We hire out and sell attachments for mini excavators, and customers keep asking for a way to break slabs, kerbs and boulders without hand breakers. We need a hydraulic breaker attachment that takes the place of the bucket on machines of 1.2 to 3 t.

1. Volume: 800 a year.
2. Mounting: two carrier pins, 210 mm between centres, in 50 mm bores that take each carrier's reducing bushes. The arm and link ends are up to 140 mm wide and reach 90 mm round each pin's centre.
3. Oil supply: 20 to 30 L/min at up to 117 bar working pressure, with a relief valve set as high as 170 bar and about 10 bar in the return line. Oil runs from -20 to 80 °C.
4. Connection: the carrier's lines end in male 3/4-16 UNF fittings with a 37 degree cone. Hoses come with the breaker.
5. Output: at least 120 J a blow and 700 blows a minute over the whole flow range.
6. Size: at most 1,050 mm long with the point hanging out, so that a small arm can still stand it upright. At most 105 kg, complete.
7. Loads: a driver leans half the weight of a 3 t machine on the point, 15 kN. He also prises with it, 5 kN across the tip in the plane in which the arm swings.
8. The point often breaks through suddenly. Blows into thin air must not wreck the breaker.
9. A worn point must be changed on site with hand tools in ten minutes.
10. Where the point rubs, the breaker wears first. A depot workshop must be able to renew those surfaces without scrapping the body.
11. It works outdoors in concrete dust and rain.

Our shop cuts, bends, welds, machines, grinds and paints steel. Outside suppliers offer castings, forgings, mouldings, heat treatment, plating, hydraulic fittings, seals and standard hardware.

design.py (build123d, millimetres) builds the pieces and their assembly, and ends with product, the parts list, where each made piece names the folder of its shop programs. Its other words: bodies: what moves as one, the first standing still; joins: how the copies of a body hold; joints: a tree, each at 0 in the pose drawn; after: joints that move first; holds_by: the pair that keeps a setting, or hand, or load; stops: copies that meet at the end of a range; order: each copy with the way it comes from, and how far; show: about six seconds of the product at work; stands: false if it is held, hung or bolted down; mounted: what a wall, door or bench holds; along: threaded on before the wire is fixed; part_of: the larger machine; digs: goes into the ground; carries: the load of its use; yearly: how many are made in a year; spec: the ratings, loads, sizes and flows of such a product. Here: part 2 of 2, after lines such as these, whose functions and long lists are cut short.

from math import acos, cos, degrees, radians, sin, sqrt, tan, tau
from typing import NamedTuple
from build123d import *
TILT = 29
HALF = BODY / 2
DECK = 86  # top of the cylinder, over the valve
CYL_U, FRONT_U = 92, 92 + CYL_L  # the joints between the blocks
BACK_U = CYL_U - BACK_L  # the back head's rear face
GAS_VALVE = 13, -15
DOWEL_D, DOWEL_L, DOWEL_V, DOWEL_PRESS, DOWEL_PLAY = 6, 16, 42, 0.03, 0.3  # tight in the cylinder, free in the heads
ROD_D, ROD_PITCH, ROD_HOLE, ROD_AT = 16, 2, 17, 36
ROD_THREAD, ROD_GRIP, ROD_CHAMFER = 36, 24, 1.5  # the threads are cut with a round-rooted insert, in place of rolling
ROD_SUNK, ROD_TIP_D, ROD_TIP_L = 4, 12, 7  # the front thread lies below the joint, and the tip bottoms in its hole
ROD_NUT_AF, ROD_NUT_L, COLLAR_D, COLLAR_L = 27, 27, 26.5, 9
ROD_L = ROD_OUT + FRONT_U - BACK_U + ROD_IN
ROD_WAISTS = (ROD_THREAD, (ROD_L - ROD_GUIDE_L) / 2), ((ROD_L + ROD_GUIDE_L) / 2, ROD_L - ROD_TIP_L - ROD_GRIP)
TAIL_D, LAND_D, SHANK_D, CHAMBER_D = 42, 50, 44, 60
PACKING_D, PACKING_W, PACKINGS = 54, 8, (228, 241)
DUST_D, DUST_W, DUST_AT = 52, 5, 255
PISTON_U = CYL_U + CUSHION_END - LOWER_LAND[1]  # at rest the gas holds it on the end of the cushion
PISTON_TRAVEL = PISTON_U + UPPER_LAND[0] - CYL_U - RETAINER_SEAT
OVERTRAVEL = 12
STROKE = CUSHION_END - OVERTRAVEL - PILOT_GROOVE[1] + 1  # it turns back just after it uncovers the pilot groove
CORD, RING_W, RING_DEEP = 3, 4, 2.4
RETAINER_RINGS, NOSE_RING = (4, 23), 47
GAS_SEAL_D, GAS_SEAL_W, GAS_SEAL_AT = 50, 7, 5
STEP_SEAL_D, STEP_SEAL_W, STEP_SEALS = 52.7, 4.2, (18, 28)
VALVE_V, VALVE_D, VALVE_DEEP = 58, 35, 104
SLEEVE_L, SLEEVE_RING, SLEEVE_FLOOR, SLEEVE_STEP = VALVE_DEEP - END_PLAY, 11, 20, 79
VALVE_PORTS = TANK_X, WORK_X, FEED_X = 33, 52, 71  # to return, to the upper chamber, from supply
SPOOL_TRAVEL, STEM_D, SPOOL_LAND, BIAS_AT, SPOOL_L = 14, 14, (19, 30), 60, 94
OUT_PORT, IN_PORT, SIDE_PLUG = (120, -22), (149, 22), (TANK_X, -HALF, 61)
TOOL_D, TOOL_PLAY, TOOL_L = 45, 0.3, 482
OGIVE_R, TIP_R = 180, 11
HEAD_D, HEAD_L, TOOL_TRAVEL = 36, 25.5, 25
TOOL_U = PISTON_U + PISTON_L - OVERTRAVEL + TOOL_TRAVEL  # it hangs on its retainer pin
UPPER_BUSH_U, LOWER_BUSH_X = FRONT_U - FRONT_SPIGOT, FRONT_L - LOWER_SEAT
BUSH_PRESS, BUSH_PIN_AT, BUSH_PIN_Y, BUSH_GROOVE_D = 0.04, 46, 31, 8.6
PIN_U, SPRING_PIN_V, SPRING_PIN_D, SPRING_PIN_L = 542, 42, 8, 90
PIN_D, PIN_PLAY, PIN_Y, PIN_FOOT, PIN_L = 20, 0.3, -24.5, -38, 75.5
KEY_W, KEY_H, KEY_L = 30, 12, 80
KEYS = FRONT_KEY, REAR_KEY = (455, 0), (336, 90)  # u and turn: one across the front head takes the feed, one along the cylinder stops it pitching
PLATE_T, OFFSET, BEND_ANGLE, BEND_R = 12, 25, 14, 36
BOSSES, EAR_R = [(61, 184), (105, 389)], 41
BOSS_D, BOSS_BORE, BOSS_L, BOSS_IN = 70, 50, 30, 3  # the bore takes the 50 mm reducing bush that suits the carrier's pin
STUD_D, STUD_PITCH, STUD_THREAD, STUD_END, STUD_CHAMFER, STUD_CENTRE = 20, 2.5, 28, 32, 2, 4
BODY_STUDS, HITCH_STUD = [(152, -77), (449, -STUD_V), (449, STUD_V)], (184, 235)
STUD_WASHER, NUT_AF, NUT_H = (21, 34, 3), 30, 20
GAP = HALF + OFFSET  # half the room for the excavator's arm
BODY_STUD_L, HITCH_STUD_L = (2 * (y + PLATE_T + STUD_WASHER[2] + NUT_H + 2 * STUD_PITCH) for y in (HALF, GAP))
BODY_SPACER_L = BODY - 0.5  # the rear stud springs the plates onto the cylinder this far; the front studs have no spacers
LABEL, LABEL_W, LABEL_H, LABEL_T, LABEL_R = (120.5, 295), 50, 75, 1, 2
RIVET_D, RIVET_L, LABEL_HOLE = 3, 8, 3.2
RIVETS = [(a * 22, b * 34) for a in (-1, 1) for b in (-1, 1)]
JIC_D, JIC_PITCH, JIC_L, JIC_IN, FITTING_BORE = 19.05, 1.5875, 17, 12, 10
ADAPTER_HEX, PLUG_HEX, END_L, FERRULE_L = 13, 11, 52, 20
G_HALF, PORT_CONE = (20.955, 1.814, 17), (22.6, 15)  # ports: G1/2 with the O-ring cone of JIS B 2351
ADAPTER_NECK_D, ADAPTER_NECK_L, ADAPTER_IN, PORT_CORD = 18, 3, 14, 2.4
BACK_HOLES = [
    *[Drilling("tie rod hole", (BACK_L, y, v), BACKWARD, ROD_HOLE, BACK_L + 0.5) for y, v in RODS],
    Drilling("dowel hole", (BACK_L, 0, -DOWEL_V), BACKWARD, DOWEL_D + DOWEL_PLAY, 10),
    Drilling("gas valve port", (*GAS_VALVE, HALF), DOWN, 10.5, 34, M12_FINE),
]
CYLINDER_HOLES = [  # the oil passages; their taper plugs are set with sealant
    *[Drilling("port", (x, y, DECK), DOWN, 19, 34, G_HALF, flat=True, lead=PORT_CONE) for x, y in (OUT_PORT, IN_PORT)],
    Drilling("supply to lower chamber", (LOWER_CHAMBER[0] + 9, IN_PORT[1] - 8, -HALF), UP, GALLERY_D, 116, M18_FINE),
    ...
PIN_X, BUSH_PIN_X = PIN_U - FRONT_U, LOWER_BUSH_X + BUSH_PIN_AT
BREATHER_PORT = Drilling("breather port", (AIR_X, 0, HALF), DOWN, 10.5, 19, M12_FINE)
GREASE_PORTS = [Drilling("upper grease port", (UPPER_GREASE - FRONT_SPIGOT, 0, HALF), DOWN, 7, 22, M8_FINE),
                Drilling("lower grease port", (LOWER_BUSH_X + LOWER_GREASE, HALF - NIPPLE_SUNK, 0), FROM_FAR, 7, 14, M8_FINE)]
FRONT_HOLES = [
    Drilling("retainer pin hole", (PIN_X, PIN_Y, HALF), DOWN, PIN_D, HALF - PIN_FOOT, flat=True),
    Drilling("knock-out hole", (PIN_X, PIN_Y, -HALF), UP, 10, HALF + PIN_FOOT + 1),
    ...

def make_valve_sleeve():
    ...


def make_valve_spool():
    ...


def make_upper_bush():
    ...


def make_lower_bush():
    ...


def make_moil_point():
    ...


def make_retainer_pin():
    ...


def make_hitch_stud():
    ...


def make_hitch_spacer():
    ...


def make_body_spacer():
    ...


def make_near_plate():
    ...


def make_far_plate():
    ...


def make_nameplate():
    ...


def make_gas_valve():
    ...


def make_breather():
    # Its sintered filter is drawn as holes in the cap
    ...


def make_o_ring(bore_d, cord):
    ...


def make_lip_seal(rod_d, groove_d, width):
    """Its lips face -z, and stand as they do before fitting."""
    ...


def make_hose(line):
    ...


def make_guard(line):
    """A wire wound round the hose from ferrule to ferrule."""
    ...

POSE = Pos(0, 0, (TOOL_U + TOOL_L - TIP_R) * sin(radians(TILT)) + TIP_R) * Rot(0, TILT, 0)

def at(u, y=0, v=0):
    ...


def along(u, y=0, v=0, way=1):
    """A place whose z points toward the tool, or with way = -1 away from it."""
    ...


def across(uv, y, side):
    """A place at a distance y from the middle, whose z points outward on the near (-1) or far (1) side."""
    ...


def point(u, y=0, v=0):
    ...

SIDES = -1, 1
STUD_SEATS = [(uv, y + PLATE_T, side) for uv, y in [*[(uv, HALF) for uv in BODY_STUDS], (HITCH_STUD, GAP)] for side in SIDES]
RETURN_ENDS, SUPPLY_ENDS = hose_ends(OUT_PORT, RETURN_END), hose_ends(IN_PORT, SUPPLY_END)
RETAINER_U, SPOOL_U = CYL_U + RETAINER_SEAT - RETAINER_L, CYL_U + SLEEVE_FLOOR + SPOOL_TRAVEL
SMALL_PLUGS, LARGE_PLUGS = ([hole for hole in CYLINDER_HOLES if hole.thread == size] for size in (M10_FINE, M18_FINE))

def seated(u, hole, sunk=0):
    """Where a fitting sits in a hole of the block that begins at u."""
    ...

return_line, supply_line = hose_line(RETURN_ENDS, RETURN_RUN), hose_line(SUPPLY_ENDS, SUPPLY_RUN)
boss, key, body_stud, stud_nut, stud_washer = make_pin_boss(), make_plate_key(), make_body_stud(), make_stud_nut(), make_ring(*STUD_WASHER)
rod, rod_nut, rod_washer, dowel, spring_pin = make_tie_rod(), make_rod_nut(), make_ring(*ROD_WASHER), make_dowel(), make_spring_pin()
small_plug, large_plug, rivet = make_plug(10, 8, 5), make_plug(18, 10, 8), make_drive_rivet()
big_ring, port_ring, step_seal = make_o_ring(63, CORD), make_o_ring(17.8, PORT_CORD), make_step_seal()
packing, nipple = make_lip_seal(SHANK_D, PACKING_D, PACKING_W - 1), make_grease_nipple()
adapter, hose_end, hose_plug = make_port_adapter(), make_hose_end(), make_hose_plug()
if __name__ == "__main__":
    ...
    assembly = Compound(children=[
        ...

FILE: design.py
        along(RETAINER_U + NOSE_RING + RING_W / 2) * make_o_ring(60, CORD),  # Nose O-ring-1
        along(RETAINER_U + GAS_SEAL_AT + 1) * make_lip_seal(TAIL_D, GAS_SEAL_D, GAS_SEAL_W - 1),  # Gas seal-1
        *[along(RETAINER_U + z) * step_seal for z in STEP_SEALS],  # Step seal
        *[along(CYL_U + x + 1) * packing for x in PACKINGS],  # U-packing

        along(CYL_U + DUST_AT + DUST_W - 0.5, way=-1) * make_lip_seal(SHANK_D, DUST_D, DUST_W - 0.5),  # Dust seal-1
        along(CYL_U, 0, VALVE_V) * make_valve_sleeve(),  # Valve sleeve-1
        along(SPOOL_U, 0, VALVE_V) * make_valve_spool(),  # Valve spool-1
        along(CYL_U + SLEEVE_RING + RING_W / 2, 0, VALVE_V) * make_o_ring(30, CORD),  # Valve O-ring-1
        *[seated(CYL_U, hole, 0.5) * small_plug for hole in SMALL_PLUGS],  # Passage plug
        *[seated(CYL_U, hole, 2) * large_plug for hole in LARGE_PLUGS],  # Gallery plug
        at(BACK_U) * Pos(*GAS_VALVE, HALF) * make_gas_valve(),  # Gas valve-1
        along(UPPER_BUSH_U) * make_upper_bush(),  # Upper bush-1
        along(FRONT_U + LOWER_BUSH_X) * make_lower_bush(),  # Lower bush-1
        along(TOOL_U) * make_moil_point(),  # Moil point-1
        at(PIN_U, PIN_Y, PIN_FOOT) * make_retainer_pin(),  # Retainer pin-1
        across((PIN_U, SPRING_PIN_V), 1 - HALF, 1) * Rot(0, 0, -90) * spring_pin,  # Spring pin-1
        at(FRONT_U + BUSH_PIN_X, BUSH_PIN_Y, -SPRING_PIN_L / 2) * Rot(0, 0, 90) * spring_pin,  # Spring pin-2
        *[seated(FRONT_U, hole) * nipple for hole in GREASE_PORTS],  # Grease nipple
        seated(FRONT_U, BREATHER_PORT) * make_breather(),  # Breather-1
        across((0, 0), HALF + PLATE_T / 2, -1) * make_near_plate(),  # Near plate-1
        across((0, 0), -HALF - PLATE_T / 2, -1) * make_far_plate(),  # Far plate-1
        *[across(uv, GAP - BOSS_IN, side) * boss for side in SIDES for uv in BOSSES],  # Pin boss
        *[across((u, 0), HALF - KEY_H, side) * Rot(0, 0, turned) * key for side in SIDES for u, turned in KEYS],  # Plate key
        *[across(uv, -BODY_STUD_L / 2, 1) * body_stud for uv in BODY_STUDS],  # Body stud
        across(HITCH_STUD, -HITCH_STUD_L / 2, 1) * make_hitch_stud(),  # Hitch stud-1
        across(BODY_STUDS[0], -BODY_SPACER_L / 2, 1) * make_body_spacer(),  # Body spacer-1
        across(HITCH_STUD, -GAP, 1) * make_hitch_spacer(),  # Hitch spacer-1

        *[across(uv, y, side) * stud_washer for uv, y, side in STUD_SEATS],  # Stud washer
        *[across(uv, y + STUD_WASHER[2], side) * Rot(0, 0, TILT) * stud_nut for uv, y, side in STUD_SEATS],  # Stud nut
        across(LABEL, GAP + PLATE_T, -1) * make_nameplate(),  # Nameplate-1
        *[across(LABEL, GAP + PLATE_T + LABEL_T, -1) * Pos(uv) * rivet for uv in RIVETS],  # Drive rivet
        *[at(CYL_U + x, y, DECK) * adapter for x, y in (OUT_PORT, IN_PORT)],  # Port adapter
        *[at(CYL_U + x, y, DECK - PORT_CORD / 2) * port_ring for x, y in (OUT_PORT, IN_PORT)],  # Port O-ring
        *[POSE * end * hose_end for end in RETURN_ENDS + SUPPLY_ENDS],  # Hose end
        *[POSE * ends[1] * hose_plug for ends in (RETURN_ENDS, SUPPLY_ENDS)],  # Hose plug
        POSE * RETURN_ENDS[0] * make_hose(return_line),  # Return hose-1
        POSE * SUPPLY_ENDS[0] * make_hose(supply_line),  # Supply hose-1
        POSE * RETURN_ENDS[0] * make_guard(return_line),  # Return guard-1
        POSE * SUPPLY_ENDS[0] * make_guard(supply_line),  # Supply guard-1
    ])


def made(name, material, finish, *threads):
    return {name: {"folder": name.lower().replace(" ", "_"), "material": material, "finish": finish, **({"threads": list(threads)} if threads else {})}}


def bought(name, what, finish="zinc steel", *threads, **more):
    return {name: {"bought": what, "finish": finish, **({"threads": list(threads)} if threads else {}), **more}}


def thread(male, d, pitch, start, end):
    """A thread along the piece's z."""
    return {"male": male, "d": d, "pitch": pitch, "from": [0, 0, start], "to": [0, 0, end]}


def tapped(holes):
    return [{"male": False, "d": h.thread[0], "pitch": h.thread[1], "from": h.at, "to": tuple(Vector(h.at) + Vector(h.into) * h.thread[2])} for h in holes if h.thread]


def both_ends(d, pitch, length, run):
    return thread(True, d, pitch, 0, run), thread(True, d, pitch, length - run, length)


def copies(name, *numbers):
    return [f"{name}-{n}" for n in numbers]


def put(names, way=None, travel=0):
    return {"put": [names] if isinstance(names, str) else names, **({"from": way, "travel": travel} if way else {})}


ALLOY, CASE, WELDABLE = "alloy steel 42CrMo4", "case-hardening steel 16MnCr5", "structural steel S355"
WHITE, GREY, RUBBER = "#e6e7ea paint", "#34363f paint", "black rubber"
AHEAD, TOP = (cos(radians(TILT)), 0, -sin(radians(TILT))), (sin(radians(TILT)), 0, cos(radians(TILT)))
BEHIND, BELOW, NEAR, FAR = tuple(-Vector(AHEAD)), tuple(-Vector(TOP)), (0, -1, 0), (0, 1, 0)
FREE_END = tuple(-Plane(POSE * RETURN_ENDS[1]).z_dir)
FOUR = 1, 2, 3, 4
HOSE, GUARD = "compact hydraulic hose 1/2 in, SAE 100R17, 210 bar, least bend radius 70", "coiled wire guard for 1/2 in hose"
OIL_BAR, PEAK_BAR, GAS_BAR = 117, 170, 30  # working pressure; the carrier's relief valve; hot gas at the top of the stroke
UPPER_ROOM = point(CYL_U + WORK_X, 0, LAND_D / 2)

STRIKE, RAISED, BITE = -OVERTRAVEL, -OVERTRAVEL - STROKE, 4
FEED = {"move": {"tool": -TOOL_TRAVEL, "piston": STRIKE}, "seconds": 0.3}
BLOW = [{"move": {"piston": RAISED}, "seconds": 0.65}, {"move": {"valve": -SPOOL_TRAVEL}, "seconds": 0.1}, {"move": {"piston": STRIKE}, "seconds": 0.2},
        {"move": {"piston": STRIKE + BITE, "tool": BITE - TOOL_TRAVEL, "valve": 0}, "seconds": 0.1}]
LIFT_OFF = {"move": {"tool": 0, "piston": 0}, "seconds": 0.6}

product = {
    "name": "Side-mount hydraulic breaker",
    "yearly": 800,
    "pieces": {
        **made("Back head", ALLOY, WHITE, *tapped(BACK_HOLES)),
        **made("Cylinder", CASE, WHITE, *tapped(CYLINDER_HOLES)),
        **made("Front head", CASE, WHITE, *tapped(FRONT_HOLES)),
        **made("Tie rod", ALLOY, "blackened steel", thread(True, ROD_D, ROD_PITCH, 0, ROD_THREAD),
               thread(True, ROD_D, ROD_PITCH, ROD_WAISTS[1][1], ROD_L - ROD_TIP_L)),
        **made("Rod nut", ALLOY, "zinc steel", thread(False, ROD_D, ROD_PITCH, 0, ROD_NUT_L)),
        **made("Piston", CASE, "steel"),
        **made("Seal retainer", CASE, "steel"),
        **made("Valve sleeve", CASE, "steel"),
        **made("Valve spool", CASE, "steel"),
        **made("Upper bush", CASE, "steel"),
        **made("Lower bush", CASE, "steel"),
        **made("Moil point", ALLOY, "blackened steel"),
        **made("Retainer pin", ALLOY, "blackened steel"),
        **made("Near plate", WELDABLE, GREY),
        **made("Far plate", WELDABLE, GREY),
        **made("Pin boss", WELDABLE, GREY),
        **made("Plate key", WELDABLE, GREY),
        **made("Body spacer", WELDABLE, GREY),
        **made("Hitch spacer", WELDABLE, GREY),
        **made("Body stud", ALLOY, "zinc steel", *both_ends(STUD_D, STUD_PITCH, BODY_STUD_L, STUD_THREAD)),
        **made("Hitch stud", ALLOY, "zinc steel", *both_ends(STUD_D, STUD_PITCH, HITCH_STUD_L, STUD_THREAD)),
        **made("Nameplate", "aluminium 5052-H32", "aluminium"),
        **bought("Stud nut", "all-metal lock nut ISO 7042 M20, class 10", "zinc steel", thread(False, STUD_D, STUD_PITCH, 0, NUT_H), material="steel"),
        **bought("Stud washer", "washer ISO 7092 M20, 300 HV", material="steel"),
        **bought("Rod washer", "wedge-lock washer pair DIN 25201-4 M16", material="steel"),
        **bought("Dowel", f"ISO2338 {DOWEL_D}x{DOWEL_L}", "steel"),
        **bought("Spring pin", f"slotted spring pin ISO 8752 {SPRING_PIN_D} x {SPRING_PIN_L}", "blackened steel", material="spring steel"),
        **bought("Drive rivet", f"round-head grooved pin ISO 8746 {RIVET_D} x {RIVET_L}", "blackened steel", material="steel"),
        **bought("Passage plug", "taper socket plug DIN 906 M10x1", "blackened steel", thread(True, 10, 1, 0, -8), material="steel"),
        **bought("Gallery plug", "taper socket plug DIN 906 M18x1.5", "blackened steel", thread(True, 18, 1.5, 0, -10), material="steel"),
        **bought("Gas valve", "nitrogen charging valve M12x1.5 with seal and cap", "zinc steel", thread(True, 12, 1.5, 0, -12), material="steel"),
        **bought("Grease nipple", "grease nipple DIN 71412 M8x1", "zinc steel", thread(True, 8, 1, 0, -5.5), material="steel"),
        **bought("Breather", "breather M12x1.5 with sintered filter", "zinc steel", thread(True, 12, 1.5, 0, -10), material="steel"),
        **bought("Retainer O-ring", f"ORING 63x{CORD}", RUBBER, material="rubber NBR"),
        **bought("Nose O-ring", f"ORING 60x{CORD}", RUBBER, material="rubber NBR"),
        **bought("Valve O-ring", f"ORING 30x{CORD}", RUBBER, material="rubber NBR"),
        **bought("Port O-ring", f"ORING 17.8x{PORT_CORD}", RUBBER, material="rubber NBR"),
        **bought("Gas seal", "gas lip seal 42 x 50 x 6, NBR", RUBBER, material="rubber NBR"),
        **bought("Step seal", "step seal 42 x 52.7 x 4.2, PTFE ring on an NBR energiser", RUBBER, material="rubber NBR"),
        **bought("U-packing", "U-cup rod seal 44 x 54 x 7, polyurethane", "blue plastic", material="TPU"),
        **bought("Dust seal", "wiper seal 44 x 52 x 4.5, polyurethane", "blue plastic", material="TPU"),
        **bought("Port adapter", "straight adapter G1/2 to 3/4-16 JIC", "zinc steel", thread(True, *G_HALF[:2], -ADAPTER_NECK_L, -ADAPTER_IN),
                 thread(True, JIC_D, JIC_PITCH, ADAPTER_HEX, ADAPTER_HEX + JIC_L - 4.5), material="steel"),
        **bought("Hose plug", "blanking plug 3/4-16 JIC", "zinc steel", thread(True, JIC_D, JIC_PITCH, JIC_IN - JIC_L, JIC_IN - 4.5), material="steel"),
        **bought("Hose end", "crimp fitting for 1/2 in hose with 3/4-16 JIC swivel nut", "zinc steel", thread(False, JIC_D, JIC_PITCH, 0, JIC_IN - 4.5), material="steel"),
        **bought("Return hose", HOSE, RUBBER, material="rubber NBR"),
        **bought("Supply hose", HOSE, RUBBER, material="rubber NBR"),
        **bought("Return guard", GUARD, "#6b6d6c steel", material="spring steel", flexible=True),
        **bought("Supply guard", GUARD, "#6b6d6c steel", material="spring steel", flexible=True),
    },
    "bodies": {"frame": ["Cylinder-1"], "piston": ["Piston-1"], "spool": ["Valve spool-1"], "tool": ["Moil point-1"]},
    "joins": [
        # MIG fillet welds, made on a dummy body whose slots place the keys; on it the stud holes and bosses of both plates
        # are then cut in line, programmed as one plate and one boss
        *[[name, "Near plate-1", "weld"] for name in copies("Pin boss", 1, 2) + copies("Plate key", 1, 2)],
        *[[name, "Far plate-1", "weld"] for name in copies("Pin boss", 3, 4) + copies("Plate key", 3, 4)],
        *[[name, "Front head-1", "press"] for name in ("Upper bush-1", "Lower bush-1", "Spring pin-1", "Spring pin-2")],
        *[[name, "Cylinder-1", "press"] for name in ("Dowel-1", "Dowel-2")],
        *[[name, "Near plate-1", "press"] for name in copies("Drive rivet", *FOUR)],
        *[[name, "Return hose-1", "crimp"] for name in copies("Hose end", 1, 2)],
        *[[name, "Supply hose-1", "crimp"] for name in copies("Hose end", 3, 4)],
        # each guard is slid on, and lies captive between the ferrules
        *[[f"{line} guard-1", f"{line} hose-1", "tie"] for line in ("Return", "Supply")],
    ],
    "joints": [
        # piston and spool are also free to turn about their axes
        {"name": "piston", "type": "slide", "on": "frame", "moves": "piston", "at": point(PISTON_U), "axis": AHEAD,
         "range": [-PISTON_TRAVEL, 0], "holds_by": "load"},
        {"name": "valve", "type": "slide", "on": "frame", "moves": "spool", "at": point(SPOOL_U, 0, VALVE_V), "axis": AHEAD,
         "range": [-SPOOL_TRAVEL, 0], "holds_by": "load"},
        # it is the tool, pressed on the work, that lifts the piston to the strike position
        {"name": "tool", "type": "slide", "on": "frame", "moves": "tool", "at": point(PIN_U), "axis": AHEAD,
         "range": [-TOOL_TRAVEL, 0], "after": {"piston": STRIKE}, "holds_by": "load"},
    ],
    "stops": [
        {"joint": "piston", "at": 0, "between": ["Piston-1", "Cylinder-1"]},
        {"joint": "piston", "at": -PISTON_TRAVEL, "between": ["Piston-1", "Seal retainer-1"]},  # at work the oil turns it back short of this
        {"joint": "valve", "at": 0, "between": ["Valve spool-1", "Cylinder-1"]},
        {"joint": "valve", "at": -SPOOL_TRAVEL, "between": ["Valve spool-1", "Valve sleeve-1"]},
        {"joint": "tool", "at": 0, "between": ["Moil point-1", "Retainer pin-1"]},
        {"joint": "tool", "at": -TOOL_TRAVEL, "between": ["Moil point-1", "Upper bush-1"]},
    ],
    "order": [
        *[{"group": f"{side} bracket", "steps": [put(plate), put(copies("Pin boss", *pair), out, 40), put(copies("Plate key", *pair), back, 20)]}
          for side, plate, pair, out, back in (("near", "Near plate-1", (1, 2), NEAR, FAR), ("far", "Far plate-1", (3, 4), FAR, NEAR))],
        {"group": "cylinder", "steps": [
            put("Cylinder-1"), put("Passage plug-1", NEAR, 20), put("Passage plug-5", FAR, 20),
            put([*copies("Passage plug", 2, 3, 4), "Gallery plug-2"], TOP, 20),
            put(copies("Gallery plug", 1, 3), BELOW, 20), put([*copies("Gallery plug", 4, 5), "Dowel-1"], BEHIND, 20),
            put(["Gallery plug-6", "Dowel-2"], AHEAD, 20),
            put("U-packing-1", AHEAD, 80), put("U-packing-2", AHEAD, 70), put("Dust seal-1", AHEAD, 50)]},
        {"group": "retainer", "steps": [put("Seal retainer-1"), *[put(name, way, 40) for name, way in (
            ("Step seal-1", AHEAD), ("Step seal-2", AHEAD), ("Gas seal-1", BEHIND),
            ("Retainer O-ring-2", AHEAD), ("Nose O-ring-1", AHEAD), ("Retainer O-ring-1", BEHIND))]]},
        {"group": "valve", "steps": [put("Valve sleeve-1"), put("Valve O-ring-1", BEHIND, 20), put("Valve spool-1", AHEAD, 90)]},
        *[{"group": f"adapter {n}", "steps": [put(f"Port adapter-{n}"), put(f"Port O-ring-{n}", BELOW, 15)]} for n in (1, 2)],
        put("Front head-1"), put("Lower bush-1", AHEAD, 90), put("Spring pin-2", TOP, 110), put("Upper bush-1", BEHIND, 120),
        put(["Grease nipple-1", "Breather-1"], TOP, 20), put("Grease nipple-2", FAR, 30), put(copies("Tie rod", *FOUR), BEHIND, 45),
        put("@cylinder", BEHIND, 340), put("Piston-1", BEHIND, 470), put("@retainer", BEHIND, 170),
        put("@valve", BEHIND, 260), put("Back head-1", BEHIND, 215), put("Gas valve-1", TOP, 25),
        put(copies("Rod washer", *FOUR), BEHIND, 40), put(copies("Rod nut", *FOUR), BEHIND, 40),
        put("@adapter 1", TOP, 25), put("@adapter 2", TOP, 25),
        *[{"group": f"{line} line", "steps": [
            put(f"{line} hose-1"), {"put": [f"{line} guard-1"], "along": f"{line} hose-1"}, put(f"Hose end-{2 * n}", FREE_END, 25),
            put(f"Hose plug-{n}", FREE_END, 15), put(f"Hose end-{2 * n - 1}", BELOW, 25)]} for n, line in ((1, "Return"), (2, "Supply"))],
        put("@Supply line", TOP, 40), put("@Return line", TOP, 40),
        put("@far bracket", FAR, 30), put([*copies("Body stud", 1, 2, 3), "Hitch stud-1"], NEAR, 240),
        put(["Body spacer-1", "Hitch spacer-1"], NEAR, 200), put("@near bracket", NEAR, 60),
        put(copies("Stud washer", 1, 3, 5, 7), NEAR, 30), put(copies("Stud washer", 2, 4, 6, 8), FAR, 30),
        put(copies("Stud nut", 1, 3, 5, 7), NEAR, 30), put(copies("Stud nut", 2, 4, 6, 8), FAR, 30),
        put("Nameplate-1", NEAR, 20), put(copies("Drive rivet", *FOUR), NEAR, 20),
        put("Moil point-1", AHEAD, 220), put("Retainer pin-1", TOP, 100), put("Spring pin-1", NEAR, 100),
        # last, the tool is greased and the back head charged
    ],
    "show": [FEED, *BLOW] * 4 + [LIFT_OFF],
    "stands": False,
    "mounted": copies("Pin boss", *FOUR),
    "part_of": "mini excavator",
    "digs": ["Moil point-1"],
    "carries": [{"on": ["Moil point-1"], "newtons": 15000, "way": BEHIND}],  # a 3 t carrier leans half its weight on the tool, once that is pushed home
    "spec": {
        "grams": 98000,
        "mates": [["Cylinder-1", "G1/2"]],
        "loads": [{"in": "Cylinder-1", "bar": PEAK_BAR}, {"in": "Back head-1", "bar": GAS_BAR},
                  {"on": "Moil point-1", "newtons": 5000, "way": TOP, "at": point(TOOL_U + TOOL_L - TIP_R)}],  # the point 20 degrees off square
        "flows": [
            {"of": "oil", "bar": OIL_BAR, "in": point(CYL_U + IN_PORT[0], IN_PORT[1], DECK), "out": UPPER_ROOM,
             "open": {"valve": -SPOOL_TRAVEL}, "shut": {"valve": 0}, "bore": 8},
            {"of": "oil", "bar": 11, "in": UPPER_ROOM, "out": point(CYL_U + OUT_PORT[0], OUT_PORT[1], DECK),
             "open": {"valve": 0}, "shut": {"valve": -SPOOL_TRAVEL}, "bore": 8},
        ],
    },
}
